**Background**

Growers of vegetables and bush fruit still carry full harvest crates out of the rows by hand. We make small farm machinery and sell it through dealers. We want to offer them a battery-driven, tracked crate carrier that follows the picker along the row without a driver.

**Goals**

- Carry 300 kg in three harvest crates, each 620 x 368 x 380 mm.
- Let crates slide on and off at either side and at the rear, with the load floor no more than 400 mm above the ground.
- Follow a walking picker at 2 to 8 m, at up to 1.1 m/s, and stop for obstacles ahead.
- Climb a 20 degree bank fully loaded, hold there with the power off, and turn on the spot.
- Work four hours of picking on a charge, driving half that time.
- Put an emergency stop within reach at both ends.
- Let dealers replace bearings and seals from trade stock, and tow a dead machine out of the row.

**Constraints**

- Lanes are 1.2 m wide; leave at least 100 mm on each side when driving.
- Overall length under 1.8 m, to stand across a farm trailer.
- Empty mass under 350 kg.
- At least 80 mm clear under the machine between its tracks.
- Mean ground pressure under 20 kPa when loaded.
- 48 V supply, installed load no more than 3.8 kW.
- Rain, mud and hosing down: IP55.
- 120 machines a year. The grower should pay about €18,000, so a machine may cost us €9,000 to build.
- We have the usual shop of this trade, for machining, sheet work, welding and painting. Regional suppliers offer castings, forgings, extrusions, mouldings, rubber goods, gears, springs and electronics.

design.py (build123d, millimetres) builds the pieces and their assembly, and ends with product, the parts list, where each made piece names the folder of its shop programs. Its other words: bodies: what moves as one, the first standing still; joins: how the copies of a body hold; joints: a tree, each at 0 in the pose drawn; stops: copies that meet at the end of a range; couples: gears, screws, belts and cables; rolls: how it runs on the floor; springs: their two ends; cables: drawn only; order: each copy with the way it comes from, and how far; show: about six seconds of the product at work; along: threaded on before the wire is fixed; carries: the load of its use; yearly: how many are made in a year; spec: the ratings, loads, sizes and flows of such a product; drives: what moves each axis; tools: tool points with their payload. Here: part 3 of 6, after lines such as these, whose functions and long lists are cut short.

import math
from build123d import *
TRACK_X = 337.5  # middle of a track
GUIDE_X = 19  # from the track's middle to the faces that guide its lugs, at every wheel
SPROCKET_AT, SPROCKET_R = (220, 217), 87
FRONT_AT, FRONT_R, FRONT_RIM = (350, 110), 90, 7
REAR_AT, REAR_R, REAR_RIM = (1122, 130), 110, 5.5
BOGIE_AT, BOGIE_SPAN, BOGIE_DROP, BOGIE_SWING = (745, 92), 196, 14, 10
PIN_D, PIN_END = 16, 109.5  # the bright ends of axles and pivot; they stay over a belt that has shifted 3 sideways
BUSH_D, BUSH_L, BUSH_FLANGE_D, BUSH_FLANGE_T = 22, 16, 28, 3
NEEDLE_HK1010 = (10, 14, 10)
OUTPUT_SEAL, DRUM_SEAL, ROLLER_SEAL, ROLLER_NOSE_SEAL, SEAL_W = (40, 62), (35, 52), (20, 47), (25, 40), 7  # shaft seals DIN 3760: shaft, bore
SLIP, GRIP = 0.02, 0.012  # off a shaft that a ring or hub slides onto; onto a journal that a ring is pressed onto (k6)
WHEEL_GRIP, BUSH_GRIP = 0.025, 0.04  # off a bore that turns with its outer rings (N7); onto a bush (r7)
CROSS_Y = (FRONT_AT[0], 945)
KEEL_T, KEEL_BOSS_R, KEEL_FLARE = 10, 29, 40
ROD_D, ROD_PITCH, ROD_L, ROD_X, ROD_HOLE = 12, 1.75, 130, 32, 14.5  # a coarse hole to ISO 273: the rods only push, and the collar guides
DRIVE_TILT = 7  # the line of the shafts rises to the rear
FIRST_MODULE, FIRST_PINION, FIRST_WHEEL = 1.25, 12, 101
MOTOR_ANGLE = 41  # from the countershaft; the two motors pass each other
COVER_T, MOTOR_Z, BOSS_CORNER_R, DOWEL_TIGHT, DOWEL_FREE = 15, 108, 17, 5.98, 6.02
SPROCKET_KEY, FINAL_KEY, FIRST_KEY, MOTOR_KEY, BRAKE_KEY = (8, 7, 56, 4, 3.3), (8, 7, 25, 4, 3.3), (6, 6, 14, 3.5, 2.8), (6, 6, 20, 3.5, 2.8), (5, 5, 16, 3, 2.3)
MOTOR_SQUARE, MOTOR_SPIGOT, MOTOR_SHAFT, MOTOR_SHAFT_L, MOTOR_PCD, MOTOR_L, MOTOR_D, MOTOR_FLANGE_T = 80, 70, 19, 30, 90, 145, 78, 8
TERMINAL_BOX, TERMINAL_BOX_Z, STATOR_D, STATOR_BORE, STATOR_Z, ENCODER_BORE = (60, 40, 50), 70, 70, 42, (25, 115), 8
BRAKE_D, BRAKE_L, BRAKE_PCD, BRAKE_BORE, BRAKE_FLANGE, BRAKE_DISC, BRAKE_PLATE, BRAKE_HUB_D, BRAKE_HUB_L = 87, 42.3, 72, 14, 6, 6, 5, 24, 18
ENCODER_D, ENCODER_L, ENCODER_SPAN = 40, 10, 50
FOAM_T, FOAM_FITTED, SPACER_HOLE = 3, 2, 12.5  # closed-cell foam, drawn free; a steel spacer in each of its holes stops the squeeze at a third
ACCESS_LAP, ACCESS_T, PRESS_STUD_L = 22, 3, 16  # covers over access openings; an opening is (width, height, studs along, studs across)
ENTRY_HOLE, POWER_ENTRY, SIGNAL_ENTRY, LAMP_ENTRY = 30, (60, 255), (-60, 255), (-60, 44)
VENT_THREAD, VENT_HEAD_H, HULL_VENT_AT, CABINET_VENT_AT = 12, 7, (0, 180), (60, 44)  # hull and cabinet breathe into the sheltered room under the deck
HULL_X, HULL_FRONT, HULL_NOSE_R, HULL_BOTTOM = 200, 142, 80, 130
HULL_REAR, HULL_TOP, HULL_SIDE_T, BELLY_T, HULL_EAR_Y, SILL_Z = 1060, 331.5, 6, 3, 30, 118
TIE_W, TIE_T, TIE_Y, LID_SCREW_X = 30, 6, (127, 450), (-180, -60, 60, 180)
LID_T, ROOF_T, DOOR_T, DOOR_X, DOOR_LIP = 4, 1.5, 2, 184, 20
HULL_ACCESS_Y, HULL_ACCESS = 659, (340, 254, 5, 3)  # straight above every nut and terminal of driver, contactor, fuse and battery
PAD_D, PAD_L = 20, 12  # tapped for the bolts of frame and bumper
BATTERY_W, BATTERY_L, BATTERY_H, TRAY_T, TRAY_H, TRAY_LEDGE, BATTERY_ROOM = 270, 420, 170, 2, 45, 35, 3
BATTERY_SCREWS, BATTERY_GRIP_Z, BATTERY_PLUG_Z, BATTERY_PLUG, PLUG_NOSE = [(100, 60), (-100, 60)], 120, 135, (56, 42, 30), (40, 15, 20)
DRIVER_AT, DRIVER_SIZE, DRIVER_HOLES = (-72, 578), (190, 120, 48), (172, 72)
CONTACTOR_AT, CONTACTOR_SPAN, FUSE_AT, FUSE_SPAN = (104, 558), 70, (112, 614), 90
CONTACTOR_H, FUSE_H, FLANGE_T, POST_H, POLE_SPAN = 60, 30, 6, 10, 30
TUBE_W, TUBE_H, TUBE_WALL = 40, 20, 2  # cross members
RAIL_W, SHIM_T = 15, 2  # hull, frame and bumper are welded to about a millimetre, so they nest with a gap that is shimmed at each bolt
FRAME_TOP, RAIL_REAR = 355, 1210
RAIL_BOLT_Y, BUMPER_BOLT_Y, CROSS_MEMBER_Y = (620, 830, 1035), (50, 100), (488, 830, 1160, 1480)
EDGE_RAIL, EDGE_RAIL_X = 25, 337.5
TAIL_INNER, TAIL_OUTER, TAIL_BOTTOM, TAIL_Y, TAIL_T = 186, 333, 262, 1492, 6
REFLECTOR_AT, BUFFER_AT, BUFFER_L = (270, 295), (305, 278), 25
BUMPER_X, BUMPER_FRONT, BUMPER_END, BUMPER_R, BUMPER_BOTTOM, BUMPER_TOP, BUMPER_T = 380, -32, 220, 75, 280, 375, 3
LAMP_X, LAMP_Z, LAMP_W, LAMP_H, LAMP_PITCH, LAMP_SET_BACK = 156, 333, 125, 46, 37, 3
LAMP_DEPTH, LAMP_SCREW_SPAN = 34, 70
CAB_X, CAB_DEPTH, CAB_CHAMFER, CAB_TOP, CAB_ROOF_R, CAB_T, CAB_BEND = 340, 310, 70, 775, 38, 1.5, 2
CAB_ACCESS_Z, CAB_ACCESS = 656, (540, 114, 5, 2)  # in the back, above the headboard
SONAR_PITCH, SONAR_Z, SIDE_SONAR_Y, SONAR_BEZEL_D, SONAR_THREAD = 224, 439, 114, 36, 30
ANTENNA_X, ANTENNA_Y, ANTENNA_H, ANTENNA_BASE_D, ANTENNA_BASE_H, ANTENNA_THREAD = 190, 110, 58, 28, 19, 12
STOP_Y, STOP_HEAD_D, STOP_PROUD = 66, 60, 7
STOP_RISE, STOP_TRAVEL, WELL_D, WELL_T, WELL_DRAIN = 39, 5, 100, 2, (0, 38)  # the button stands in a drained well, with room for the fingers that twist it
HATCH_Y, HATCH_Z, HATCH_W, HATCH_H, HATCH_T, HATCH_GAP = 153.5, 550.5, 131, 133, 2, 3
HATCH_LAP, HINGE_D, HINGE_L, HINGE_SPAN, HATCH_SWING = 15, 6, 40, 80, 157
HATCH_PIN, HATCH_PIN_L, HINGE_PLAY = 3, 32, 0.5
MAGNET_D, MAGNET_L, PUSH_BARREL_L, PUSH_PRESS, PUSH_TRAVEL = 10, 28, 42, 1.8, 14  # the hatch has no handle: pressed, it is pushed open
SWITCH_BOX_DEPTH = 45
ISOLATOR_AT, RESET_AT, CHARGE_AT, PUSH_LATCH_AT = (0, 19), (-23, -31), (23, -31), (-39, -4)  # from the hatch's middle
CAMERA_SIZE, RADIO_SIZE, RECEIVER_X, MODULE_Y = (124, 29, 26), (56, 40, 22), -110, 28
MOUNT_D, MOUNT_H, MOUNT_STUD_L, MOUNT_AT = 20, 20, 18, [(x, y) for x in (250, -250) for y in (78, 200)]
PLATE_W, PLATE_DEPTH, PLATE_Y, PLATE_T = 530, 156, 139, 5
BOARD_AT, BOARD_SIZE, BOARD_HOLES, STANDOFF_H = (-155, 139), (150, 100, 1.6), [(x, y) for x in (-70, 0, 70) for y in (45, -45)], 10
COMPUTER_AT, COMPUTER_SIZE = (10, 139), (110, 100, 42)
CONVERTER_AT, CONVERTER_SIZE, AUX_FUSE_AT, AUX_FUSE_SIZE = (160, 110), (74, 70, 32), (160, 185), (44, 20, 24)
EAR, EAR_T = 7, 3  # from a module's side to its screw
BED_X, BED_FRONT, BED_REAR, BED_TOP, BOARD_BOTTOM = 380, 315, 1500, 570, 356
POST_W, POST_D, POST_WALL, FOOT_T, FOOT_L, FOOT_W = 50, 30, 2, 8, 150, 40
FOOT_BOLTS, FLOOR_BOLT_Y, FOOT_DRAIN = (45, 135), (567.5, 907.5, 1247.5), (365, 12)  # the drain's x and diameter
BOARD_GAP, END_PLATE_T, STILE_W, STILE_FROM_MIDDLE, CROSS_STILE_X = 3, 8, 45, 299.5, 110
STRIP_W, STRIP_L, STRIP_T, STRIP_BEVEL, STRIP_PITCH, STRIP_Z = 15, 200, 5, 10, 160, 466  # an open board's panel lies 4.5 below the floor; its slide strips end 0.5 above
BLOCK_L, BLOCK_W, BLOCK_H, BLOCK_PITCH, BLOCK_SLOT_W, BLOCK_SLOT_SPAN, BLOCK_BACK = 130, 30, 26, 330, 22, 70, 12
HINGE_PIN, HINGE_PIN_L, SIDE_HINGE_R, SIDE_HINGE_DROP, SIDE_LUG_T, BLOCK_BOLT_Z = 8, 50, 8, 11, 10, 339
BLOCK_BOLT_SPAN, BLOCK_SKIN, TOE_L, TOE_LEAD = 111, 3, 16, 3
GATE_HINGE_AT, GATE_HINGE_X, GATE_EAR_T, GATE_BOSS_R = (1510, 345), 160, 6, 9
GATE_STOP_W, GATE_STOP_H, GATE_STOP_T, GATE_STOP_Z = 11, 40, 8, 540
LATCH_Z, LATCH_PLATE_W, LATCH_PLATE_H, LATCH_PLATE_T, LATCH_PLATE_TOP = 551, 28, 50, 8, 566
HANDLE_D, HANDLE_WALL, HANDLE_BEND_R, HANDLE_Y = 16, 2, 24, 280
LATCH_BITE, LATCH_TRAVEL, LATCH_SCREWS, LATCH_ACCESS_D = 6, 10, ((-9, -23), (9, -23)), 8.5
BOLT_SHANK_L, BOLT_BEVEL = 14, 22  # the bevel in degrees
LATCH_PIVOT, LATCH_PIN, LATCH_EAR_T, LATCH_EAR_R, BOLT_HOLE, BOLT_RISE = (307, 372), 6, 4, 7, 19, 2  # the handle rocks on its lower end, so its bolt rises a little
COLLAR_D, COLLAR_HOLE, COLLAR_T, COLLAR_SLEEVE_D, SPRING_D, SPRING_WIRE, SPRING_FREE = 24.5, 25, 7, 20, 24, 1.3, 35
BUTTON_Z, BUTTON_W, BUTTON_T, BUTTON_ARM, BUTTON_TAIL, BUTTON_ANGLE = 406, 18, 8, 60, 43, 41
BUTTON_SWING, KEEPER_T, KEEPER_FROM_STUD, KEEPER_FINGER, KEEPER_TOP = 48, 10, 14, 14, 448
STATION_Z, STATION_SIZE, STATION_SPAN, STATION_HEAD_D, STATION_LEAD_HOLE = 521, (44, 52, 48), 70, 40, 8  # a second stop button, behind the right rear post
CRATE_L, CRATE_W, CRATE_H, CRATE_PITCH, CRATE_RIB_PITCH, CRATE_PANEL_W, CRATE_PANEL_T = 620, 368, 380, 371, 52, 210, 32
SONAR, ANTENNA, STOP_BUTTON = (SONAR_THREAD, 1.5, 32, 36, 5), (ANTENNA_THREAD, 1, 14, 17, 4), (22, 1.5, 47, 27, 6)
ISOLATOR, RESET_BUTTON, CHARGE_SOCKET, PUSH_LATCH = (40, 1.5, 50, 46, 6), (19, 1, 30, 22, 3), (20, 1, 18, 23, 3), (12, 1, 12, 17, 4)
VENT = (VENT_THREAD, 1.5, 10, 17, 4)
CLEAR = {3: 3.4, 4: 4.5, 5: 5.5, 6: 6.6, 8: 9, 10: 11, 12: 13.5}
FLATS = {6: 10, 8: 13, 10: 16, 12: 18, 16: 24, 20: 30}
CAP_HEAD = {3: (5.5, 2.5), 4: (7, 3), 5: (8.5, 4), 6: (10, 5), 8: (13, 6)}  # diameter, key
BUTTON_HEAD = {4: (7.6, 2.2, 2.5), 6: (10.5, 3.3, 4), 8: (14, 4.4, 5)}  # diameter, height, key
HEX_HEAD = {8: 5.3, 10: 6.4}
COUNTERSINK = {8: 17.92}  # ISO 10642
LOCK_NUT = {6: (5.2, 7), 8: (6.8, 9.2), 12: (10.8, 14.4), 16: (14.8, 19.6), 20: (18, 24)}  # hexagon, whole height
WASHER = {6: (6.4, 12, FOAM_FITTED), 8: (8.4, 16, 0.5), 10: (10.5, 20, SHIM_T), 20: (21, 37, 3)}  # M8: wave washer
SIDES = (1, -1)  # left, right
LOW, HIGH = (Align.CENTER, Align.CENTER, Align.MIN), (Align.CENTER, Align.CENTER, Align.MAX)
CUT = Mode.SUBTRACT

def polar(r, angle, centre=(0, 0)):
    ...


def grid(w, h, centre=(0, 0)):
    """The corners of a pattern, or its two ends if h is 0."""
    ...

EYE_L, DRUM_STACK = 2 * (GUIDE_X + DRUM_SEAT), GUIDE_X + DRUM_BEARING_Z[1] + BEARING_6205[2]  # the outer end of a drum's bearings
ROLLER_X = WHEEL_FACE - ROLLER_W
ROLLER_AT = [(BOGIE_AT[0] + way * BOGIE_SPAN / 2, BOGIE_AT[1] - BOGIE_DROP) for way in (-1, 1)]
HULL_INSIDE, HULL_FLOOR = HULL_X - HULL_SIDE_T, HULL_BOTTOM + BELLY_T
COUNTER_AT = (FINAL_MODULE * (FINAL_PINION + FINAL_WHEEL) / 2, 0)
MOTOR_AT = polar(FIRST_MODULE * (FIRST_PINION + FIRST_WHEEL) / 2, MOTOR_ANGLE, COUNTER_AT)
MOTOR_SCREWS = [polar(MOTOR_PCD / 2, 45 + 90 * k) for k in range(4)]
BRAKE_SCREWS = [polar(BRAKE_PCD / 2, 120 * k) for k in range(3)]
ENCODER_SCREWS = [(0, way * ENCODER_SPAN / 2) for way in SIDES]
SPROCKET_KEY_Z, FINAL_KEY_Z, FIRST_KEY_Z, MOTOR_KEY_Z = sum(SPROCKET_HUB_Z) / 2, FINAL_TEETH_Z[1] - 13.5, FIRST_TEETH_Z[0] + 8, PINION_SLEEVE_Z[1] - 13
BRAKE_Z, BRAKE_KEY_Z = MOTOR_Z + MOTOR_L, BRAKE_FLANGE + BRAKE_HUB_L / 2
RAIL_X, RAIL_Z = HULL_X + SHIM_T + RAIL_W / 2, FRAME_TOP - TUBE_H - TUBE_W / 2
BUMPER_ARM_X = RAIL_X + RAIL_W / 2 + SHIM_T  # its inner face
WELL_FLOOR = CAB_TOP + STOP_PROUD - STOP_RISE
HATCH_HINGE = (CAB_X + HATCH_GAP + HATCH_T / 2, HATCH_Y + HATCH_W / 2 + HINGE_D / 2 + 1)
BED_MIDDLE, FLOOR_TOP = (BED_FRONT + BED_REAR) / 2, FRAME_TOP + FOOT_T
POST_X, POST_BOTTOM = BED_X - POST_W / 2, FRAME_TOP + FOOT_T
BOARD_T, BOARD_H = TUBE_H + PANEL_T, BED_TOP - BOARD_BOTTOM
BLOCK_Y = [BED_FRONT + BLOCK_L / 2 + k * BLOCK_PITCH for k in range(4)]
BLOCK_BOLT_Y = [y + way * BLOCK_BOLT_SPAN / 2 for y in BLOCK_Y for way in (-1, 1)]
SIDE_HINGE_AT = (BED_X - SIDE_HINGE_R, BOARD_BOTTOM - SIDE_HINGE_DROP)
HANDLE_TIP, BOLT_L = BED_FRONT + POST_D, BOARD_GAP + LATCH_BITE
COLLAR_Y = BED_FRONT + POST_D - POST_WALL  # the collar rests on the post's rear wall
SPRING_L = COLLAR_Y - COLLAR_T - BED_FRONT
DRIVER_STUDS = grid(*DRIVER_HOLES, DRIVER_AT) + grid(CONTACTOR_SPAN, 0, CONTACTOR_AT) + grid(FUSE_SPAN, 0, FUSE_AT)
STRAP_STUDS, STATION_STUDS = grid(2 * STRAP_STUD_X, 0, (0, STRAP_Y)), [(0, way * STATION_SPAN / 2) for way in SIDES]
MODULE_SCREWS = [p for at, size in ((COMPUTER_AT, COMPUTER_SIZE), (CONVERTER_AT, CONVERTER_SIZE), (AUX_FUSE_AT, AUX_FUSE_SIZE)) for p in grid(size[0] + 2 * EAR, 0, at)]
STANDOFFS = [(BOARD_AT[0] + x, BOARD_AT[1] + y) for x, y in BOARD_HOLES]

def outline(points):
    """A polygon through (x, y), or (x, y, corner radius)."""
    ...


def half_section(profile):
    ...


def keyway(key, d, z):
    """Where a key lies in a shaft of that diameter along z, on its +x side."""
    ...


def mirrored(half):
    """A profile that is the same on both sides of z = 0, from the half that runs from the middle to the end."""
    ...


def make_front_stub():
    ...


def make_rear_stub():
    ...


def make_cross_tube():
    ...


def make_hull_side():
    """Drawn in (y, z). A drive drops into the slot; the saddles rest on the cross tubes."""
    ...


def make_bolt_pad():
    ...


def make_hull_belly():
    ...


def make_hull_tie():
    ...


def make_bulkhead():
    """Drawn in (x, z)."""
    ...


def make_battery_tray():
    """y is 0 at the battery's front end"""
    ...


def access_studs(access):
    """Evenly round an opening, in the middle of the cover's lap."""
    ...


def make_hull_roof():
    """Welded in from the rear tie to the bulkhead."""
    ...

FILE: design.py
def make_end_plate():
    """Closes a side board's front end and takes the latch's bolt; a crate that strays onto it rides up its slope. Drawn in (x, z)."""
    inner, keeper = BED_X - BOARD_T, POST_X - HANDLE_D
    with BuildPart() as plate:
        with BuildSketch():
            add(outline([(inner, BOARD_BOTTOM), (BED_X, BOARD_BOTTOM, 2), (BED_X, BED_TOP, 2), (keeper, BED_TOP, 10), (keeper, LATCH_Z - 14, 10), (inner, LATCH_Z - 80, 10)]))
            with Locations((POST_X, LATCH_Z)):
                SlotCenterToCenter(2 * BOLT_RISE, HANDLE_D + 1, rotation=90, mode=CUT)
        extrude(amount=END_PLATE_T / 2, both=True)
    return plate.part


def make_rear_end_plate():
    """Drawn in (x, z)."""
    inner = BED_X - BOARD_T
    with BuildPart() as plate:
        extrude(outline([(inner, BOARD_BOTTOM), (BED_X, BOARD_BOTTOM, 2), (BED_X, BED_TOP, 2), (inner, BED_TOP)]), END_PLATE_T / 2, both=True)
    return plate.part


BLOCK_PIN = (BLOCK_W - SIDE_HINGE_R, SIDE_HINGE_AT[1] - FRAME_TOP)
RELIEF_H, RELIEF_CORNER, BLOCK_THREAD_L = BLOCK_H + BLOCK_PIN[1] + TOE_LEAD, 3, 12


def make_hinge_block():
    """x runs outward from its back, y along the bed, and z is 0 on top. A lug's toe swings into the relief behind its slot, and stops under the roof of it. The pin's hole runs through, for a drift."""
    slots = [way * BLOCK_SLOT_SPAN / 2 for way in SIDES]
    with BuildPart() as block:
        extrude(Plane.XZ * outline([(0, 0), (0, -BLOCK_H), (BLOCK_W, -BLOCK_H), (BLOCK_W, 0, SIDE_HINGE_R)]), BLOCK_L / 2, both=True)
        with Locations(*[(BLOCK_BACK, y) for y in slots]):
            Box(BLOCK_W, BLOCK_SLOT_W, BLOCK_H, align=(Align.MIN, Align.CENTER, Align.MAX), mode=CUT)
        with BuildSketch(Plane.XY.offset(-BLOCK_H)):
            with Locations(*[(BLOCK_SKIN, y) for y in slots]):
                RectangleRounded(BLOCK_W, BLOCK_SLOT_W, RELIEF_CORNER, align=(Align.MIN, Align.CENTER))
        extrude(amount=RELIEF_H, mode=CUT)
        with Locations(*[Location((0, way * BLOCK_BOLT_SPAN / 2, BLOCK_BOLT_Z - FRAME_TOP), (0, -90, 0)) for way in SIDES]):
            Hole(3, BLOCK_THREAD_L)
        with Locations(Location((BLOCK_PIN[0], 0, BLOCK_PIN[1]), (90, 0, 0))):
            Hole(HINGE_PIN / 2)
    return block.part


def make_side_lug():
    """Drawn about its pin, with x outward."""
    r = SIDE_HINGE_R - 0.5
    with BuildPart() as lug:
        with BuildSketch():
            Circle(r)
            Rectangle(2 * r, SIDE_HINGE_DROP, align=(Align.CENTER, Align.MIN))
            add(outline([(-TOE_LEAD, 0), (-TOE_LEAD, -TOE_L, 1), (r, -TOE_L, 8), (r, 0)]))
            Circle(HINGE_PIN / 2 + 0.2, mode=CUT)
        extrude(amount=SIDE_LUG_T / 2, both=True)
    return lug.part


def make_gate_lug():
    """Drawn in (y, z)"""
    y, z = GATE_HINGE_AT
    with BuildPart() as lug:
        with BuildSketch():
            add(outline([(y - GATE_BOSS_R, z), (y + GATE_BOSS_R, z), (y + GATE_BOSS_R, z + 20, 20), (BED_REAR + 6, BOARD_BOTTOM + TUBE_W - 4, 3), (BED_REAR, BOARD_BOTTOM + TUBE_W - 4), (BED_REAR, BOARD_BOTTOM + 3)]))
            with Locations(GATE_HINGE_AT):
                Circle(GATE_BOSS_R)
                Circle(HINGE_PIN / 2 + 0.2, mode=CUT)
        extrude(amount=SIDE_LUG_T / 2, both=True)
    return lug.part


def make_latch_plate():
    """Drawn about the bolt."""
    with BuildPart() as plate:
        with BuildSketch():
            with Locations((0, LATCH_PLATE_TOP - LATCH_Z)):
                RectangleRounded(LATCH_PLATE_W, LATCH_PLATE_H, 2, align=(Align.CENTER, Align.MAX))
            SlotCenterToCenter(BOLT_RISE, HANDLE_D + 0.5, rotation=90, mode=CUT)
            with Locations(*LATCH_SCREWS):
                Circle(2, mode=CUT)
        extrude(amount=LATCH_PLATE_T)
    return plate.part


HANDLE_REACH, HANDLE_DROP, HANDLE_RETURN = HANDLE_TIP - HANDLE_Y, LATCH_Z - LATCH_PIVOT[1], LATCH_PIVOT[0] + LATCH_EAR_R - HANDLE_Y


def make_latch_handle():
    """Its upper end, at the origin, takes the bolt; y and z as in the product."""
    heel = (0, HANDLE_RETURN - HANDLE_REACH, -HANDLE_DROP)
    with BuildPart() as handle:
        with BuildLine() as path:
            FilletPolyline((0, 0, 0), (0, -HANDLE_REACH, 0), (0, -HANDLE_REACH, -HANDLE_DROP), heel, radius=HANDLE_BEND_R)
        with BuildSketch(Plane.XZ):
            Circle(HANDLE_D / 2)
            Circle(HANDLE_D / 2 - HANDLE_WALL, mode=CUT)
        sweep(path=path.line)
        chamfer([e for e in handle.edges().filter_by(GeomType.CIRCLE) if e.is_closed and abs(e.radius - HANDLE_D / 2) < 0.01 and min(e.arc_center.length, (e.arc_center - heel).length) < 0.01], 0.8)
        for y, z, d in ((COLLAR_Y - COLLAR_T / 2, 0, 3), (LATCH_PIVOT[0], -HANDLE_DROP, LATCH_PIN + 0.2)):
            with Locations(Location((0, y - HANDLE_TIP, z), (0, 90, 0))):
                Hole(d / 2)
    return handle.part

BOLT_SHANK_D, BOLT_PIN_Z = HANDLE_D - 2 * HANDLE_WALL - 0.2, COLLAR_Y - COLLAR_T / 2 - HANDLE_TIP
LATCH_BOLT = [(0, -BOLT_SHANK_L), (BOLT_SHANK_D, -BOLT_SHANK_L, 0.5), (BOLT_SHANK_D, 0), (HANDLE_D, 0, 0.3), (HANDLE_D, BOLT_L), (0, BOLT_L)]


def make_latch_bolt():
    """Pinned in the handle with its bevel outward (+x), so the board latches when it is pushed shut"""
    r = HANDLE_D / 2
    with BuildPart() as bolt:
        revolve(half_section(LATCH_BOLT), Axis.Z)
        extrude(Plane.XZ * outline([(-r, BOLT_L), (r, BOLT_L - HANDLE_D * math.tan(math.radians(BOLT_BEVEL))), (r, BOLT_L)]), r, both=True, mode=CUT)
        with Locations(Location((0, 0, BOLT_PIN_Z), (0, 90, 0))):
            Hole(1.5)
    return bolt.part


def make_latch_ear():
    """Drawn in (y, z) about its pin"""
    with BuildPart() as ear:
        with BuildSketch():
            Circle(LATCH_EAR_R)
            Rectangle(BED_FRONT - LATCH_PIVOT[0], 2 * LATCH_EAR_R, align=(Align.MIN, Align.CENTER))
            Circle(LATCH_PIN / 2, mode=CUT)
        extrude(amount=LATCH_EAR_T / 2, both=True)
    return ear.part


COLLAR_L = COLLAR_Y - BED_FRONT - LATCH_TRAVEL  # its sleeve meets the latch plate when the bolt is drawn
LATCH_COLLAR = [(HANDLE_D + 0.2, 0, 0.3), (COLLAR_D, 0, 0.3), (COLLAR_D, COLLAR_T), (COLLAR_SLEEVE_D, COLLAR_T), (COLLAR_SLEEVE_D, COLLAR_L, 0.3), (HANDLE_D + 0.2, COLLAR_L, 0.3)]


def make_latch_collar():
    with BuildPart() as collar:
        revolve(half_section(LATCH_COLLAR), Axis.Z)
        with Locations(Location((0, 0, COLLAR_T / 2), (0, 90, 0))):
            Hole(1.5)
    return collar.part


def make_latch_spring():
    with BuildPart() as spring:
        Cylinder(SPRING_D / 2, SPRING_L, align=LOW)
        Hole(SPRING_D / 2 - SPRING_WIRE)
    return spring.part


def make_turn_button():
    with BuildPart() as button:
        with BuildSketch():
            add(outline([(-BUTTON_W / 2, -BUTTON_TAIL, 1.5), (BUTTON_W / 2, -BUTTON_TAIL, 1.5), (BUTTON_W / 2, BUTTON_ARM, 6), (-BUTTON_W / 2, BUTTON_ARM, 6)]))
            Circle(4.15, mode=CUT)
        extrude(amount=BUTTON_T)
    return button.part


def make_gate_keeper():
    """The turn button lies in its slot, so the gate's load goes into the post's corner and not into the stud. Drawn in (y, z) from the post's face"""
    angle, slot = math.radians(BUTTON_ANGLE), WASHER[10][2] + BUTTON_T + 0.5
    seat, back = BUTTON_Z + (KEEPER_FROM_STUD * math.cos(angle) - BUTTON_W / 2) / math.sin(angle), slot + KEEPER_FINGER
    with BuildPart() as keeper:
        with BuildSketch():
            add(outline([(0, POST_BOTTOM), (slot + 2, POST_BOTTOM, 2), (back, seat - 10, 20), (back, KEEPER_TOP, 6), (slot + 2, KEEPER_TOP, 1), (slot, KEEPER_TOP - 6), (slot, seat, 0.5), (0, seat)]))
        extrude(amount=KEEPER_T / 2, both=True)
    return keeper.part


def make_gate_stop():
    """On a rear post."""
    with BuildPart() as stop:
        Box(GATE_STOP_W, GATE_STOP_H, GATE_STOP_T, align=LOW)
    return stop.part


# ================================================================ electronics that the maker builds
def make_electronics_plate():
    with BuildPart() as plate:
        with BuildSketch():
            with Locations((0, PLATE_Y)):
                RectangleRounded(PLATE_W, PLATE_DEPTH, 10)
            for d, places in ((CLEAR[6], MOUNT_AT), (4, MODULE_SCREWS), (3, STANDOFFS)):
                with Locations(*places):
                    Circle(d / 2, mode=CUT)
        extrude(amount=-PLATE_T)
    return plate.part


def make_controller_board():
    with BuildPart() as board:
        with BuildSketch():
            RectangleRounded(*BOARD_SIZE[:2], 3)
            with Locations(*BOARD_HOLES):
                Circle(1.6, mode=CUT)
        extrude(amount=BOARD_SIZE[2])
    return board.part


# ================================================================ standard parts
def turned(profile):
    with BuildPart() as part:
        revolve(half_section(profile), Axis.Z)
    return part.part


def make_ring(bore, outside, height):
    """A washer or spacer."""
    return turned([(bore, 0), (outside, 0), (outside, height), (bore, height)])


def hexagon(flats, height):
    with BuildPart() as part:
        with BuildSketch():
            RegularPolygon(flats / 2, 6, major_radius=False)
        extrude(amount=height)
        bevel = min(0.09 * flats, 0.3 * height)
        revolve(half_section([(0, 0), (1.17 * flats, 0, bevel), (1.17 * flats, height, bevel), (0, height)]), Axis.Z, mode=Mode.INTERSECT)
    return part.part


def screw(d, length, head, key=0):
    with BuildPart() as part:
        add(head)
        revolve(half_section([(0, 0), (d, 0), (d, -length, 0.6), (0, -length)]), Axis.Z)
        if key:
            with BuildSketch(Plane.XY.offset(top := head.bounding_box().max.Z)):
                RegularPolygon(key / 2, 6, major_radius=False)
            extrude(amount=-0.55 * top, mode=CUT)
    return part.part


def make_cap_screw(d, length):
    head, key = CAP_HEAD[d]
    return screw(d, length, turned([(0, 0), (head, 0), (head, d, 0.1 * d), (0, d)]), key)


def make_button_screw(d, length):
    head, h, key = BUTTON_HEAD[d]
    with BuildPart() as dome:
        Cylinder(head / 2, h, align=LOW)
        fillet(dome.edges().group_by(Axis.Z)[-1], 0.85 * h)
    return screw(d, length, dome.part, key)


def make_hexagon_bolt(d, length):
    return screw(d, length, hexagon(FLATS[d], HEX_HEAD[d]))


def make_countersunk_screw(d, length):
    """z is 0 on top of its head."""
    head = COUNTERSINK[d]
    with BuildPart() as part:
        revolve(half_section([(0, 0), (head, 0), (d, (d - head) / 2), (d, -length, 0.8), (0, -length)]), Axis.Z)
        with BuildSketch():
            RegularPolygon(BUTTON_HEAD[d][2] / 2, 6, major_radius=False)
        extrude(amount=-0.35 * d, mode=CUT)
    return part.part


def make_threaded_rod(d, length):
    """Also a set screw."""
    return turned([(0, 0), (d, 0), (d, -length, 0.6), (0, -length)])


def make_nut(d, flats, height):
    with BuildPart() as nut:
        add(hexagon(flats, height))
        Hole(d / 2)
    return nut.part


def make_lock_nut(d):
    low, high = LOCK_NUT[d]
    with BuildPart() as nut:
        add(hexagon(FLATS[d], low))
        revolve(half_section([(0, low), (0.94 * FLATS[d], low), (0.94 * FLATS[d], high, 0.1 * d), (0, high)]), Axis.Z)
        Hole(d / 2)
    return nut.part


def make_panel_nut(fitting):
    return make_nut(fitting[0], *fitting[3:])


def make_weld_stud(d, length):
    return turned([(0, 0), (d + 1.5, 0), (d + 1.5, 1), (d - 0.7, 1), (d - 0.7, 2), (d, 2), (d, length, 0.6), (0, length)])


def make_dowel(d, length):
    return turned([(0, 0), (d, 0, 0.6), (d, length, 0.6), (0, length)])


def make_spring_pin(d, length):
    """About its middle."""
    with BuildPart() as pin:
        revolve(half_section(mirrored([(d, length / 2, 0.1 * d), (0.62 * d, length / 2)])), Axis.Z)
        Box(0.12 * d, d, length, align=(Align.CENTER, Align.MAX, Align.CENTER), mode=CUT)
    return pin.part


def make_key(key):
    with BuildPart() as part:
        with BuildSketch():
            SlotOverall(key[2], key[0])
        extrude(amount=key[1])
    return part.part


def make_inner_ring(bearing):
    d, outside, width = bearing
    return make_ring(d, d + 0.32 * (outside - d), width)


def make_outer_ring(bearing):
    """With the balls and seals."""
    d, outside, width = bearing
    bore = d + 0.34 * (outside - d)
    return turned([(bore, 0), (outside, 0, 0.3), (outside, width, 0.3), (bore, width)])


def ball_row(bearing, play=0):
    d, outside, width = bearing
    with BuildPart() as row:
        with Locations((0, 0, width / 2)):
            Torus((d + outside) / 4, 0.15 * (outside - d) + play)
    return row.part


def make_grooved_ring(bearing):
    """The inner ring of a bearing whose outer ring is free to slide in its seat."""
    with BuildPart() as ring:
        add(make_inner_ring(bearing))
        add(ball_row(bearing, 0.05), mode=CUT)
    return ring.part


def make_sliding_ring(bearing):
    """The outer ring, held by its balls, which are drawn as one ring"""
    with BuildPart() as ring:
        add(make_outer_ring(bearing))
        add(ball_row(bearing))
    return ring.part


def make_needle_bearing():
    """Cup and needles in one"""
    d, outside, width = NEEDLE_HK1010
    return turned([(d + 0.6, 0), (outside, 0, 0.4), (outside, width, 0.4), (d + 0.6, width), (d + 0.02, width - 0.8), (d + 0.02, 0.8)])


def make_circlip(table, d):
    """Sprung into its groove; the ring thins toward its lugs."""
    groove, t, _, lug, width, gap, hole = table[d]
    r, way = groove / 2, math.copysign(1, d - groove)
    eyes = [(side * (gap / 2 + hole), -math.sqrt((r + way * (lug - hole)) ** 2 - (gap / 2 + hole) ** 2)) for side in SIDES]
    with BuildPart() as ring:
        with BuildSketch():
            if way < 0:
                Circle(r)
            with Locations((0, way * 0.2 * width)):
                Circle(r + way * 0.8 * width, mode=CUT if way < 0 else Mode.ADD)
            with Locations(*eyes):
                Circle(0.98 * hole)
                Circle(hole / 2, mode=CUT)
            Circle(r, mode=Mode.INTERSECT if way < 0 else CUT)
            Rectangle(gap, 2 * r, align=(Align.CENTER, Align.MAX), mode=CUT)
        extrude(amount=t)
    return ring.part


def make_flanged_bush():
    return turned([(PIN_D, BUSH_FLANGE_T, 0.4), (BUSH_FLANGE_D, BUSH_FLANGE_T), (BUSH_FLANGE_D, 0), (BUSH_D + BUSH_GRIP, 0), (BUSH_D + BUSH_GRIP, BUSH_FLANGE_T - BUSH_L, 0.4), (PIN_D, BUSH_FLANGE_T - BUSH_L, 0.4)])


def make_grease_nipple():
    with BuildPart() as nipple:
        add(hexagon(7, 3))
        revolve(half_section([(0, -5.5), (6, -5.5, 0.5), (6, 3), (4.4, 4), (4.4, 6), (6.5, 7.5), (4.4, 10.5), (0, 10.5)]), Axis.Z)
        Hole(0.9)
    return nipple.part


def make_shaft_seal(d, outside):
    """The air side is on z = 0; a dust lip stands before the sealing lip."""
    return turned([(outside, 0, 0.7), (outside, SEAL_W, 0.7), (outside - 6, SEAL_W), (outside - 6, 2), (d + 4.5, 2), (d + 4.5, SEAL_W - 0.4), (d + 3, SEAL_W - 0.4), (d, 5), (d + 2.8, 1.4), (d, 0.7), (d, 0)])


def make_cable_entry(t, leads):
    """Split, so that leads go in with their plugs on; it seals and grips each. The panel reaches from z = 0 down to -t."""
    rim, outside = 2.2, ENTRY_HOLE + 7
    with BuildPart() as entry:
        revolve(half_section([(0, rim), (outside, rim, 0.8), (outside, 0), (ENTRY_HOLE, 0), (ENTRY_HOLE, -t), (ENTRY_HOLE + 3, -t), (ENTRY_HOLE, -t - rim), (0, -t - rim)]), Axis.Z)
        for x, y, d in leads:
            with Locations((x, y)):
                Hole(d / 2)
    return entry.part


def make_foot_grommet():
    """Snaps into a foot's drain from below, and keeps a lead off its edge; water passes beside the lead."""
    d = FOOT_DRAIN[1]
    return turned([(d - 3, -1.5), (d + 3, -1.5), (d + 3, 0), (d, 0), (d, FOOT_T), (d + 1, FOOT_T), (d - 1, FOOT_T + 2), (d - 3, FOOT_T + 2)])


def make_press_stud():
    """z is 0 on the sheet's far face."""
    return turned([(0, 0), (6, 0), (6, PRESS_STUD_L, 0.6), (0, PRESS_STUD_L)])


def make_buffer_stud(length):
    return turned([(0, 2), (MOUNT_D - 0.6, 2), (MOUNT_D - 0.6, 0), (6, 0), (6, -length, 0.7), (0, -length)])


def make_buffer_rubber():
    return turned([(0, 2), (MOUNT_D, 2), (MOUNT_D, BUFFER_L, 2), (0, BUFFER_L)])


def make_mount_rubber():
    return turned([(0, 2), (MOUNT_D, 2), (MOUNT_D, MOUNT_H - 2), (9.4, MOUNT_H - 2), (9.4, MOUNT_H - 7), (0, MOUNT_H - 7)])


def make_mount_socket():
    return turned([(0, MOUNT_H - 7), (9.4, MOUNT_H - 7), (9.4, MOUNT_H - 2), (MOUNT_D - 0.6, MOUNT_H - 2), (MOUNT_D - 0.6, MOUNT_H), (6, MOUNT_H), (6, MOUNT_H - 6), (0, MOUNT_H - 6)])


def make_standoff():
    with BuildPart() as standoff:
        add(hexagon(5.5, STANDOFF_H))
        Cylinder(1.5, 6, align=HIGH)
        with Locations((0, 0, STANDOFF_H)):
            Hole(1.5, 6)
    return standoff.part


def make_hinge_pin_half():
    """z is 0 where the halves meet; its leaf is welded to the cabinet, at -x, and the pin is driven through it once the hatch is hung."""
    with BuildPart() as half:
        revolve(half_section([(0, -HINGE_L / 2), (HINGE_D, -HINGE_L / 2, 1), (HINGE_D, 0), (0, 0)]), Axis.Z)
        with Locations((0, 0, -2)):
            Box(HATCH_HINGE[0] - CAB_X, 3, HINGE_L / 2 - 4, align=(Align.MAX, Align.CENTER, Align.MAX))
            with Locations((CAB_X - HATCH_HINGE[0], 0)):
                Box(1.5, 12, HINGE_L / 2 - 4, align=(Align.MIN, Align.CENTER, Align.MAX))
        Hole(HATCH_PIN / 2)
    return half.part


def make_hinge_cup_half():
    """Its lip is welded to the hatch's edge, at -y."""
    with BuildPart() as half:
        with Locations((0, -2, 2)):
            Box(HATCH_T, HINGE_D / 2 - 1, HINGE_L / 2 - 4, align=(Align.CENTER, Align.MAX, Align.MIN))
        revolve(half_section([(HATCH_PIN + 0.4, 0), (HINGE_D, 0), (HINGE_D, HINGE_L / 2, 1), (0, HINGE_L / 2), (0, 13), (HATCH_PIN + 0.4, 13)]), Axis.Z)
    return half.part


# ================================================================ bought units of the drives
def make_motor_housing():
    """z is 0 on the flange; three ears of the rear plate take the brake."""
    with BuildPart() as housing:
        with BuildSketch():
            RectangleRounded(MOTOR_SQUARE, MOTOR_SQUARE, 10)
            with Locations(*MOTOR_SCREWS):
                Circle(CLEAR[6] / 2, mode=CUT)
        extrude(amount=MOTOR_FLANGE_T)
        Cylinder(MOTOR_SPIGOT / 2 - SLIP / 2, 3, align=HIGH)
        Cylinder(MOTOR_D / 2, MOTOR_L, align=LOW)
        with BuildSketch(Plane.XY.offset(MOTOR_L)):
            with Locations(*BRAKE_SCREWS):
                Circle(5)
        extrude(amount=-12)
        with Locations(*[(*p, MOTOR_L) for p in BRAKE_SCREWS]):
            Hole(2, 10)
        with Locations((0, 0, TERMINAL_BOX_Z)):
            Box(*TERMINAL_BOX, align=(Align.MIN, Align.CENTER, Align.CENTER))
        front, rear = STATOR_Z[0] - 12, STATOR_Z[1] + 12
        revolve(half_section([(0, -3), (MOTOR_SHAFT + 0.1, -3), (MOTOR_SHAFT + 0.1, front), (STATOR_D, front), (STATOR_D, rear), (BRAKE_BORE + 0.1, rear), (BRAKE_BORE + 0.1, MOTOR_L), (0, MOTOR_L)]), Axis.Z, mode=CUT)
    return housing.part


def make_motor_stator():
    """Laminations, with the winding's heads at both ends."""
    low, high = STATOR_Z
    return turned([(STATOR_BORE, low), (STATOR_BORE + 4, low), (STATOR_BORE + 4, low - 10, 3), (STATOR_D - 4, low - 10, 3), (STATOR_D - 4, low), (STATOR_D, low), (STATOR_D, high), (STATOR_D - 4, high),
                   (STATOR_D - 4, high + 10, 3), (STATOR_BORE + 4, high + 10, 3), (STATOR_BORE + 4, high), (STATOR_BORE, high)])


def make_motor_rotor():
    (low, high), step, end = STATOR_Z, MOTOR_L + BRAKE_FLANGE + BRAKE_HUB_L + 1, MOTOR_L + BRAKE_L + ENCODER_L - 3
    with BuildPart() as rotor:
        revolve(half_section([(0, -MOTOR_SHAFT_L), (MOTOR_SHAFT, -MOTOR_SHAFT_L, 0.6), (MOTOR_SHAFT, low), (STATOR_BORE - 1, low), (STATOR_BORE - 1, high), (BRAKE_BORE, high), (BRAKE_BORE, step, 0.5),
                              (ENCODER_BORE, step), (ENCODER_BORE, end, 0.5), (0, end)]), Axis.Z)
        for key, d, z in ((MOTOR_KEY, MOTOR_SHAFT, MOTOR_KEY_Z - MOTOR_Z), (BRAKE_KEY, BRAKE_BORE, MOTOR_L + BRAKE_KEY_Z)):
            with BuildSketch(keyway(key, d, z)):
                SlotOverall(key[2], key[0] - SLIP)  # P9: the key sits tight
            extrude(amount=key[1], mode=CUT)
    return rotor.part


def make_brake_body():
    """Coil body and spacer sleeves on the steel flange that the disc rubs on."""
    low = BRAKE_FLANGE + BRAKE_DISC + BRAKE_PLATE + 0.2
    with BuildPart() as body:
        add(make_ring(BRAKE_HUB_D + 1, BRAKE_D, BRAKE_FLANGE))
        with Locations(*BRAKE_SCREWS):
            Cylinder(4, low, align=LOW)
        revolve(half_section([(BRAKE_HUB_D + 1, low), (BRAKE_D, low), (BRAKE_D, BRAKE_L, 1), (BRAKE_HUB_D + 1, BRAKE_L)]), Axis.Z)
        with Locations(*BRAKE_SCREWS):
            Hole(2.15)
        with Locations(*[(*p, BRAKE_L) for p in ENCODER_SCREWS]):
            Hole(1.5, 8)
    return body.part


def make_brake_plate():
    with BuildPart() as plate:
        with BuildSketch(Plane.XY.offset(BRAKE_FLANGE + BRAKE_DISC)):
            Circle(BRAKE_D / 2 - 0.5)
            Circle(BRAKE_HUB_D / 2 + 0.5, mode=CUT)
            with Locations(*BRAKE_SCREWS):
                Circle(4.2, mode=CUT)
        extrude(amount=BRAKE_PLATE)
    return plate.part


def make_brake_rotor():
    with BuildPart() as rotor:
        revolve(half_section([(BRAKE_BORE, 0), (BRAKE_PCD - 10, 0), (BRAKE_PCD - 10, BRAKE_DISC), (BRAKE_HUB_D, BRAKE_DISC), (BRAKE_HUB_D, BRAKE_HUB_L), (BRAKE_BORE, BRAKE_HUB_L)]), Axis.Z)
        Box(BRAKE_BORE / 2 + BRAKE_KEY[4], BRAKE_KEY[0], BRAKE_HUB_L, align=(Align.MIN, Align.CENTER, Align.MIN), mode=CUT)
    return rotor.part


def make_encoder_body():
    with BuildPart() as body:
        with BuildSketch():
            SlotCenterToCenter(ENCODER_SPAN, 10, rotation=90)
            with Locations(*ENCODER_SCREWS):
                Circle(CLEAR[3] / 2, mode=CUT)
        extrude(amount=EAR_T)
        Cylinder(ENCODER_D / 2, ENCODER_L, align=LOW)
        revolve(half_section([(0, 0), (ENCODER_BORE + 6.2, 0), (ENCODER_BORE + 6.2, 3), (ENCODER_D - 6, 3), (ENCODER_D - 6, ENCODER_L - 1.5), (0, ENCODER_L - 1.5)]), Axis.Z, mode=CUT)
    return body.part


def make_encoder_disc():
    return turned([(ENCODER_BORE - SLIP, 0.5), (ENCODER_BORE + 6, 0.5), (ENCODER_BORE + 6, 5), (ENCODER_D - 10, 5), (ENCODER_D - 10, 6), (ENCODER_BORE - SLIP, 6)])


# ================================================================ bought electrics
def make_battery():
    """y is 0 at the end with the socket."""
    with BuildPart() as battery:
        Box(BATTERY_W, BATTERY_L, BATTERY_H, align=(Align.CENTER, Align.MIN, Align.MIN))
        fillet(battery.edges().filter_by(Axis.Y), 4)
        with Locations((0, 0, BATTERY_PLUG_Z)):
            Box(*PLUG_NOSE, align=(Align.CENTER, Align.MIN, Align.CENTER), mode=CUT)
        with BuildSketch(Plane.XZ.offset(-BATTERY_L)):
            with Locations((0, BATTERY_GRIP_Z)):
                SlotOverall(110, 30)
            with Locations(*BATTERY_SCREWS):
                Circle(4)
        extrude(amount=20, mode=CUT)
    return battery.part


def make_battery_plug():
    """y is 0 on the battery's face; the leads leave at its sides."""
    with BuildPart() as plug:
        Box(*BATTERY_PLUG, align=(Align.CENTER, Align.MAX, Align.CENTER))
        fillet(plug.edges().filter_by(Axis.Y), 3)
        Box(*[size - 0.2 for size in PLUG_NOSE], align=(Align.CENTER, Align.MIN, Align.CENTER))
    return plug.part


def flanged_unit(flange, holes, body, height, poles=(), sockets=()):
    """A body on a flange that goes over M6 studs, with its terminals and sockets on top."""
    with BuildPart() as unit:
        with BuildSketch():
            RectangleRounded(*flange, 6)
            with Locations(*holes):
                Circle(4, mode=CUT)
        extrude(amount=FLANGE_T)
        with BuildSketch():
            RectangleRounded(*body)
        extrude(amount=height)
        for at in poles:
            with Locations((*at, height)):
                Cylinder(6, POST_H, align=LOW)
        for x in sockets:
            with Locations((x, 0, height)):
                Box(12, 12, POST_H, align=LOW)
    return unit.part


DRIVER_POLES = [(x, -DRIVER_HOLES[1] / 2) for x in (-60, -40, -20, 20, 40, 60)] + grid(2 * POLE_SPAN, 0, (0, DRIVER_HOLES[1] / 2))  # two motors, then the supply
DRIVER_SOCKETS = (40, -40, 0, 20, -20)  # Hall sensors with thermistor, and encoder, of each motor; then the bus


def make_motor_driver():
    w, depth, h = DRIVER_SIZE
    return flanged_unit((w, depth), grid(*DRIVER_HOLES), (DRIVER_HOLES[0] - 20, depth - 4, 5), h, DRIVER_POLES, DRIVER_SOCKETS)


def make_contactor():
    return flanged_unit((CONTACTOR_SPAN + 16, 30), grid(CONTACTOR_SPAN, 0), (CONTACTOR_SPAN - 18, CONTACTOR_SPAN - 18, 22), CONTACTOR_H, grid(POLE_SPAN, 0))


def make_main_fuse():
    return flanged_unit((FUSE_SPAN + 16, 30), grid(FUSE_SPAN, 0), (FUSE_SPAN - 20, 26, 4), FUSE_H, grid(POLE_SPAN, 0))


def eared_unit(size, fins=0):
    w, depth, h = size
    with BuildPart() as unit:
        with BuildSketch():
            RectangleRounded(w + 4 * EAR, min(depth - 2, 30), 3)
            with Locations(*grid(w + 2 * EAR, 0)):
                Circle(CLEAR[4] / 2, mode=CUT)
        extrude(amount=EAR_T)
        Box(w, depth, h, align=LOW)
        if fins:
            with Locations((0, 0, h)), GridLocations(w / (fins + 1), 0, fins, 1):
                Box(6, depth, 9, align=HIGH, mode=CUT)
    return unit.part


def make_computer():
    return eared_unit(COMPUTER_SIZE, 9)


def make_converter():
    return eared_unit(CONVERTER_SIZE, 6)


def make_auxiliary_fuse():
    return eared_unit(AUX_FUSE_SIZE)


def shelf_unit(size, lenses=()):
    """Screwed on from below; it looks along -y."""
    with BuildPart() as unit:
        Box(*size, align=LOW)
        fillet(unit.edges().filter_by(Axis.Y), 3)
        with Locations(*grid(size[0] - 2 * EAR, 0)):
            Cylinder(2, 7, align=LOW, mode=CUT)
        for x in lenses:
            with Locations(Location((x, -size[1] / 2, size[2] / 2), (90, 0, 0))):
                Hole(6, 1)
    return unit.part


def make_depth_camera():
    return shelf_unit(CAMERA_SIZE, (-47.5, -15, 15, 47.5))


def make_radio():
    return shelf_unit(RADIO_SIZE)


def panel_fitting(fitting, front):
    """z is 0 on the panel's face; the profile of what shows runs from the rim to the axis."""
    d, _, length = fitting[:3]
    return turned([(0, -length), (d, -length, 0.8), (d, 0), *front])


def make_sonar():
    return panel_fitting(SONAR, [(SONAR_BEZEL_D, 0), (SONAR_BEZEL_D, 3, 1), (SONAR_BEZEL_D - 8, 3), (SONAR_BEZEL_D - 9, 2.4), (0, 2.4)])


def make_antenna():
    whip, tip, tip_l = 6, 9, 13
    return panel_fitting(ANTENNA, [(ANTENNA_BASE_D, 0), (ANTENNA_BASE_D, ANTENNA_BASE_H, 5), (whip, ANTENNA_BASE_H), (whip, ANTENNA_H - tip_l), (tip, ANTENNA_H - tip_l), (tip, ANTENNA_H, 1), (0, ANTENNA_H)])


def make_vent():
    """Air passes from the bore through the membrane, which isn't drawn, to the windows in the head"""
    d, _, length, flats, _ = VENT
    with BuildPart() as vent:
        add(panel_fitting(VENT, [(0, 0)]))
        add(hexagon(flats, VENT_HEAD_H))
        with Locations((0, 0, VENT_HEAD_H / 2)):
            Cylinder(d / 4, length + VENT_HEAD_H, align=HIGH, mode=CUT)
            Box(d / 3, 2 * flats, 2, mode=CUT)
    return vent.part


STOP_COLLAR = [(29.5, 0), (29.5, 11, 1), (18.2, 11), (18.2, 10), (20.2, 10), (20.2, 1), (0, 1)]


def make_stop_body():
    return panel_fitting(STOP_BUTTON, STOP_COLLAR)


def make_stop_station():
    """A stop button in its own narrow box, whose lead leaves through the back."""
    w, h, depth = STATION_SIZE
    with BuildPart() as station:
        add(flanged_unit((30, STATION_SPAN + 16), STATION_STUDS, (w, h, 4), depth))
        with Locations((0, 0, depth)):
            add(turned([(0, 0), *STOP_COLLAR]))
    return station.part


def make_stop_head(d):
    with BuildPart() as head:
        with BuildSketch(Plane.XZ):
            with BuildLine():
                Polyline((0, STOP_RISE), (0, 1 + STOP_TRAVEL), (10, 1 + STOP_TRAVEL), (10, 10), (9, 10), (9, STOP_RISE - 16), (d / 2, STOP_RISE - 14), (d / 2, STOP_RISE - 5))
                TangentArc((0, STOP_RISE), (d / 2, STOP_RISE - 5), tangent=(1, 0))
            make_face()
        revolve(axis=Axis.Z)
    return head.part


MAGNET_TIP = SWITCH_BOX_DEPTH + HATCH_GAP


def make_push_latch():
    """Its barrel holds the spring and the heart cam of the plunger."""
    floor, lip = MAGNET_TIP - MAGNET_L - PUSH_PRESS, MAGNET_TIP - MAGNET_L + 3 + PUSH_TRAVEL
    return panel_fitting(PUSH_LATCH, [(15, 0), (15, PUSH_BARREL_L, 0.8), (MAGNET_D + 0.2, PUSH_BARREL_L), (MAGNET_D + 0.2, lip), (MAGNET_D + 2.2, lip), (MAGNET_D + 2.2, floor), (0, floor)])


def make_hatch_magnet():
    """The push latch's plunger, with the magnet in its tip."""
    foot = MAGNET_TIP - MAGNET_L
    return turned([(0, foot), (MAGNET_D + 2, foot), (MAGNET_D + 2, foot + 3), (MAGNET_D, foot + 3), (MAGNET_D, MAGNET_TIP, 0.4), (0, MAGNET_TIP)])


def make_isolator_body():
    return panel_fitting(ISOLATOR, [(50, 0), (50, 8, 2), (14.2, 8), (14.2, -0.8), (20.4, -0.8), (20.4, -4), (0, -4)])


def make_isolator_key():
    with BuildPart() as key:
        revolve(half_section([(0, -4), (20, -4), (20, -1), (14, -1), (14, 8.3), (26, 8.3), (26, 14), (0, 14)]), Axis.Z)
        with BuildSketch(Plane.XY.offset(14)):
            SlotOverall(44, 10)
        extrude(amount=16)
    return key.part


def make_reset_button():
    return panel_fitting(RESET_BUTTON, [(22, 0), (22, 2, 0.8), (15, 2), (15, 3, 0.4), (0, 3)])


def make_charge_socket():
    return panel_fitting(CHARGE_SOCKET, [(24, 0), (24, 2), (20, 2), (20, 10, 0.6), (16, 10), (16, 1), (0, 1)])


def make_lamp_housing():
    """z is 0 on its back; three reflector cups lie behind the lens."""
    with BuildPart() as housing:
        with BuildSketch():
            SlotOverall(LAMP_W - 1, LAMP_H - 1)
        extrude(amount=LAMP_DEPTH)
        with BuildSketch(Plane.XY.offset(LAMP_DEPTH)):
            SlotOverall(LAMP_W - 5, LAMP_H - 5)
        extrude(amount=-2, mode=CUT)
        with Locations((0, 0, LAMP_DEPTH - 2)), GridLocations(LAMP_PITCH, 0, 3, 1):
            Cone(9, LAMP_PITCH / 2 - 0.3, 9, align=HIGH, mode=CUT)
        with Locations(*grid(LAMP_SCREW_SPAN, 0)):
            Cylinder(3, 12, align=LOW, mode=CUT)
    return housing.part


def make_lamp_lens():
    with BuildPart() as lens:
        with BuildSketch(Plane.XY.offset(LAMP_DEPTH)):
            SlotOverall(LAMP_W - 5, LAMP_H - 5)
        extrude(amount=-2)
    return lens.part


def make_lamp_emitter():
    with BuildPart() as emitter:
        Cylinder(8.5, 7, align=LOW)
        fillet(emitter.edges().group_by(Axis.Z)[-1], 6)
    return emitter.part


def make_reflector():
    return turned([(0, 0), (50, 0), (50, 7, 2), (0, 7)])


def make_crate():
    """A harvest crate: ribs run round it, slots air its walls and corners, and each end has a fluted panel with a hand hole."""
    rib, proud, wall, corner_r, grip_z, step_z = 2.5, 16, 2.5, 45, CRATE_H - 52, CRATE_H - 2.45 * CRATE_RIB_PITCH
    w, depth, flute_pitch = CRATE_L - 2 * CRATE_PANEL_T, CRATE_W - 2 * proud, CRATE_PANEL_W / 5.5
    with BuildPart() as crate:
        with BuildSketch():
            RectangleRounded(w, depth, corner_r)
        extrude(amount=CRATE_H)
        for z in [CRATE_H - k * CRATE_RIB_PITCH for k in range(7)] + [rib]:
            with BuildSketch(Plane.XY.offset(z)):
                RectangleRounded(CRATE_L - proud, CRATE_W, 14)
            extrude(amount=-rib)
        Box(CRATE_L, CRATE_PANEL_W, CRATE_H, align=LOW)
        with BuildSketch(Plane.YZ.offset(CRATE_L / 2)) as flutes:
            for top, bottom in ((CRATE_H, grip_z + 12), (grip_z - 20, 6)):
                with Locations((0, top)), GridLocations(flute_pitch, 0, 5, 1):
                    Rectangle(6, top - bottom, align=(Align.CENTER, Align.MAX))
            for k in (-2, 0, 2):
                with Locations((k * flute_pitch, step_z - 3 * abs(k))):
                    Rectangle(30, step_z - 3 * abs(k) - 6, align=(Align.CENTER, Align.MAX))
        with BuildSketch(Plane.YZ.offset(CRATE_L / 2)) as grip:
            with Locations((0, grip_z)):
                RectangleRounded(CRATE_PANEL_W - 24, 24, 10)
        for turn in (0, 180):
            extrude(flutes.sketch.rotate(Axis.Z, turn), -6, mode=CUT)
            extrude(grip.sketch.rotate(Axis.Z, turn), wall - CRATE_PANEL_T, mode=CUT)
        with BuildSketch(Plane.YZ):
            with Locations((0, grip_z)):
                RectangleRounded(110, 20, 9)
        extrude(amount=CRATE_L / 2, both=True, mode=CUT)
        with BuildSketch(Plane.XZ):
            for k in range(2, 6):
                with Locations((0, CRATE_H - (k + 0.65) * CRATE_RIB_PITCH)), GridLocations((w - corner_r + 10) / 12, 0, 13, 1):
                    SlotOverall(CRATE_RIB_PITCH / 2 + 4, 6, rotation=90)
        extrude(amount=CRATE_W / 2, both=True, mode=CUT)
        with BuildSketch(Plane.XY.offset(4)):
            RectangleRounded(w - 2 * wall, depth - 2 * wall, corner_r - wall)
        extrude(amount=CRATE_H, mode=CUT)
    return crate.part


# ================================================================ places
def frame(origin, z_dir, x_dir):
    return Plane(origin=origin, x_dir=x_dir, z_dir=z_dir).location


def across(x, y=0, z=0):
    """For what is drawn in (y, z)."""
    return frame((x, y, z), (1, 0, 0), (0, 1, 0))


def outward(side, x, y, z):
    """Its z points to that side, and its y up."""
    return frame((x, y, z), (side, 0, 0), (0, side, 0))


def facing(way, x, y, z):
    """Its z points to the rear (1) or the front (-1), and its y up."""
    return frame((x, y, z), (0, way, 0), (-way, 0, 0))


def rearward(x, y, z):
    """Its z points to the rear, and its y down."""
    return frame((x, y, z), (0, 1, 0), (1, 0, 0))


def up(z, at=(0, 0), turn=0):
    return Location((*at, z), turn)


def down(z, at=(0, 0)):
    return Location((*at, z), (180, 0, 0))


def copies(piece, places, steps=(Location(),)):
    """The piece at each step from each place."""
    return [place * step * piece for place in places for step in steps]


def keyed(key, d, z):
    return keyway(key, d, z).location


def spot(place, x=0, y=0, z=0):
    return [round(v, 2) for v in (place * Pos(x, y, z)).position]


HERE = [Location()]

HULL_WALLS = [across(side * (HULL_X - HULL_SIDE_T / 2)) for side in SIDES]
DRIVES = [frame((side * HULL_INSIDE, *SPROCKET_AT), (-side, 0, 0), (0, *polar(1, DRIVE_TILT))) for side in SIDES]
COUNTERS = [drive * up(0, COUNTER_AT) for drive in DRIVES]
PINION_TURN = MOTOR_ANGLE * (1 + FIRST_WHEEL / FIRST_PINION) + 180 + 180 / FIRST_PINION  # a gap faces the wheel's tooth
ROTORS = [drive * up(0, MOTOR_AT, PINION_TURN) for drive in DRIVES]
MOTORS = [drive * up(MOTOR_Z, MOTOR_AT) for drive in DRIVES]
BRAKES = [motor * up(MOTOR_L) for motor in MOTORS]
MIDDLES = [across(side * TRACK_X) for side in SIDES]
FACES = [(side, side * way) for side in SIDES for way in (-1, 1)]  # of each track the inner face, then the outer
FRONT_DRUMS, REAR_DRUMS = ([outward(way, side * TRACK_X + way * GUIDE_X, *at) for side, way in FACES] for at in (FRONT_AT, REAR_AT))
DRUMS = FRONT_DRUMS + REAR_DRUMS
ROLLERS = [outward(way, side * TRACK_X + way * ROLLER_X, *at) for side in SIDES for at in ROLLER_AT for way in (-side, side)]
PIVOTS = [outward(side, side * TRACK_X, *BOGIE_AT) for side in SIDES]
STUBS = [[outward(side, side * TRACK_X, y, FRONT_AT[1]) for side in SIDES] for y in CROSS_Y]
CUPS = [drum * up(DRUM_STACK - GUIDE_X) for drum in FRONT_DRUMS[1::2] + REAR_DRUMS]
KEEL_FACES = [stub * up(KEEL_T / 2) for stub in STUBS[1]]
RODS = [(side * TRACK_X + way * ROD_X) for side, way in FACES]
DOOR_Y = HULL_REAR + FOAM_FITTED
BATTERY = Pos(0, DOOR_Y - BATTERY_L, HULL_FLOOR + TRAY_T)
HULL_COVER, CABINET_COVER = [up(HULL_TOP, (0, HULL_ACCESS_Y))], [facing(1, 0, CAB_DEPTH, CAB_ACCESS_Z)]
HULL_STUDS, CABINET_STUDS = ([cover * Pos(at) for at in access_studs(access)] for (cover,), access in ((HULL_COVER, HULL_ACCESS), (CABINET_COVER, CAB_ACCESS)))
LAMPS = [facing(-1, side * LAMP_X, BUMPER_FRONT + LAMP_SET_BACK + LAMP_DEPTH, LAMP_Z) for side in SIDES]
SONARS = [facing(-1, k * SONAR_PITCH, 0, SONAR_Z) for k in (1, 0, -1)] + [outward(side, side * CAB_X, SIDE_SONAR_Y, SONAR_Z) for side in SIDES]
ANTENNAS = [Pos(side * ANTENNA_X, ANTENNA_Y, CAB_TOP) for side in SIDES]
STOP = Pos(0, STOP_Y, WELL_FLOOR)
HATCH = across(CAB_X, HATCH_Y, HATCH_Z)
ISOLATOR_PLACE, RESET_PLACE, CHARGE_PLACE, PUSH_PLACE = (HATCH * up(-SWITCH_BOX_DEPTH, at) for at in (ISOLATOR_AT, RESET_AT, CHARGE_AT, PUSH_LATCH_AT))
UPPER_HINGE, LOWER_HINGE = (Pos(*HATCH_HINGE, HATCH_Z + way * HINGE_SPAN / 2) for way in SIDES)  # the upper one is turned over, so the hatch can't lift off
HATCH_KNUCKLES = [UPPER_HINGE * down(HINGE_PLAY), LOWER_HINGE]
MOUNTS = [up(BUMPER_TOP, at) for at in MOUNT_AT]
BED_ENDS = ((1, BED_FRONT), (-1, BED_REAR))
POSTS = [Pos(side * POST_X, y + way * POST_D / 2, POST_BOTTOM) for way, y in BED_ENDS for side in SIDES]
FEET = [Pos(0, BED_FRONT, FLOOR_TOP), Location((0, BED_REAR, FLOOR_TOP), 180)]
STATION = facing(1, -POST_X, BED_REAR, STATION_Z)
BLOCKS = [Location((side * (BED_X - BLOCK_W), y, FRAME_TOP), 90 - 90 * side) for side in SIDES for y in BLOCK_Y]
BLOCK_BOLTS = [outward(-side, side * (EDGE_RAIL_X - EDGE_RAIL / 2), y, BLOCK_BOLT_Z) for side in SIDES for y in BLOCK_BOLT_Y]
LUG_WAYS = (1, 1, -1, -1)  # which slot of its block a lug stands in; two each way hold the board lengthwise
LUG_Y = [y + way * ((BLOCK_SLOT_SPAN + BLOCK_SLOT_W - SIDE_LUG_T) / 2 - 0.5) for y, way in zip(BLOCK_Y, LUG_WAYS)]
BOARD_X, BOARD_Z, STILE_Z = BED_X - TUBE_H / 2, BOARD_BOTTOM + BOARD_H / 2, BOARD_BOTTOM + TUBE_W
STRIPS = [frame((side * (BED_X - BOARD_T), BED_MIDDLE + k * STRIP_PITCH, STRIP_Z), (0, -side, 0), (0, 0, 1)) for side in SIDES for k in range(-3, 4)]
LATCHES = [facing(-1, side * POST_X, BED_FRONT, LATCH_Z) for side in SIDES]
BUTTONS = [facing(1, side * POST_X, BED_REAR, BUTTON_Z) * Rot(0, 0, -side * BUTTON_ANGLE) for side in SIDES]
TAIL_FACE = TAIL_Y + TAIL_T / 2
BUFFERS, REFLECTORS = ([facing(1, side * x, TAIL_FACE, z) for side in SIDES] for x, z in (BUFFER_AT, REFLECTOR_AT))
SHIMS = [outward(side, side * x, y, RAIL_Z) for x, ys in ((HULL_X, RAIL_BOLT_Y + BUMPER_BOLT_Y), (BUMPER_ARM_X - SHIM_T, BUMPER_BOLT_Y)) for side in SIDES for y in ys]
FLOOR_BOLTS = [(side * EDGE_RAIL_X, y) for side in SIDES for y in FLOOR_BOLT_Y]

if __name__ == "__main__":
    assembly = Compound(children=[
        *copies(make_hull_belly(), HERE),  # Hull belly
        *copies(make_hull_side(), HULL_WALLS),  # Hull side
        *copies(make_bolt_pad(), [across(side * (HULL_INSIDE - PAD_L / 2), y, RAIL_Z) for side in SIDES for y in RAIL_BOLT_Y + BUMPER_BOLT_Y]),  # Bolt pad
        *copies(make_hull_roof(), HULL_COVER),  # Hull roof
        *copies(make_press_stud(), HULL_STUDS, [up(-ROOF_T)]),  # Hull cover stud
        *copies(make_hull_tie(), [Pos(0, y, HULL_TOP) for y in TIE_Y]),  # Hull tie
        *copies(make_bulkhead(), [facing(-1, 0, HULL_REAR, 0)]),  # Bulkhead
        *copies(make_battery_tray(), [BATTERY], [up(-TRAY_T)]),  # Battery tray
        *copies(make_cross_tube(), [across(0, y, FRONT_AT[1]) for y in CROSS_Y]),  # Cross tube
        *copies(make_front_stub(), STUBS[0]),  # Front stub
        *copies(make_rear_stub(), STUBS[1]),  # Rear stub
        *copies(make_weld_stud(6, 16), [up(HULL_FLOOR, at) for at in DRIVER_STUDS + STRAP_STUDS]),  # Floor stud
        *copies(make_motor_driver(), [up(HULL_FLOOR, DRIVER_AT)]),  # Motor driver
        *copies(make_contactor(), [up(HULL_FLOOR, CONTACTOR_AT)]),  # Contactor
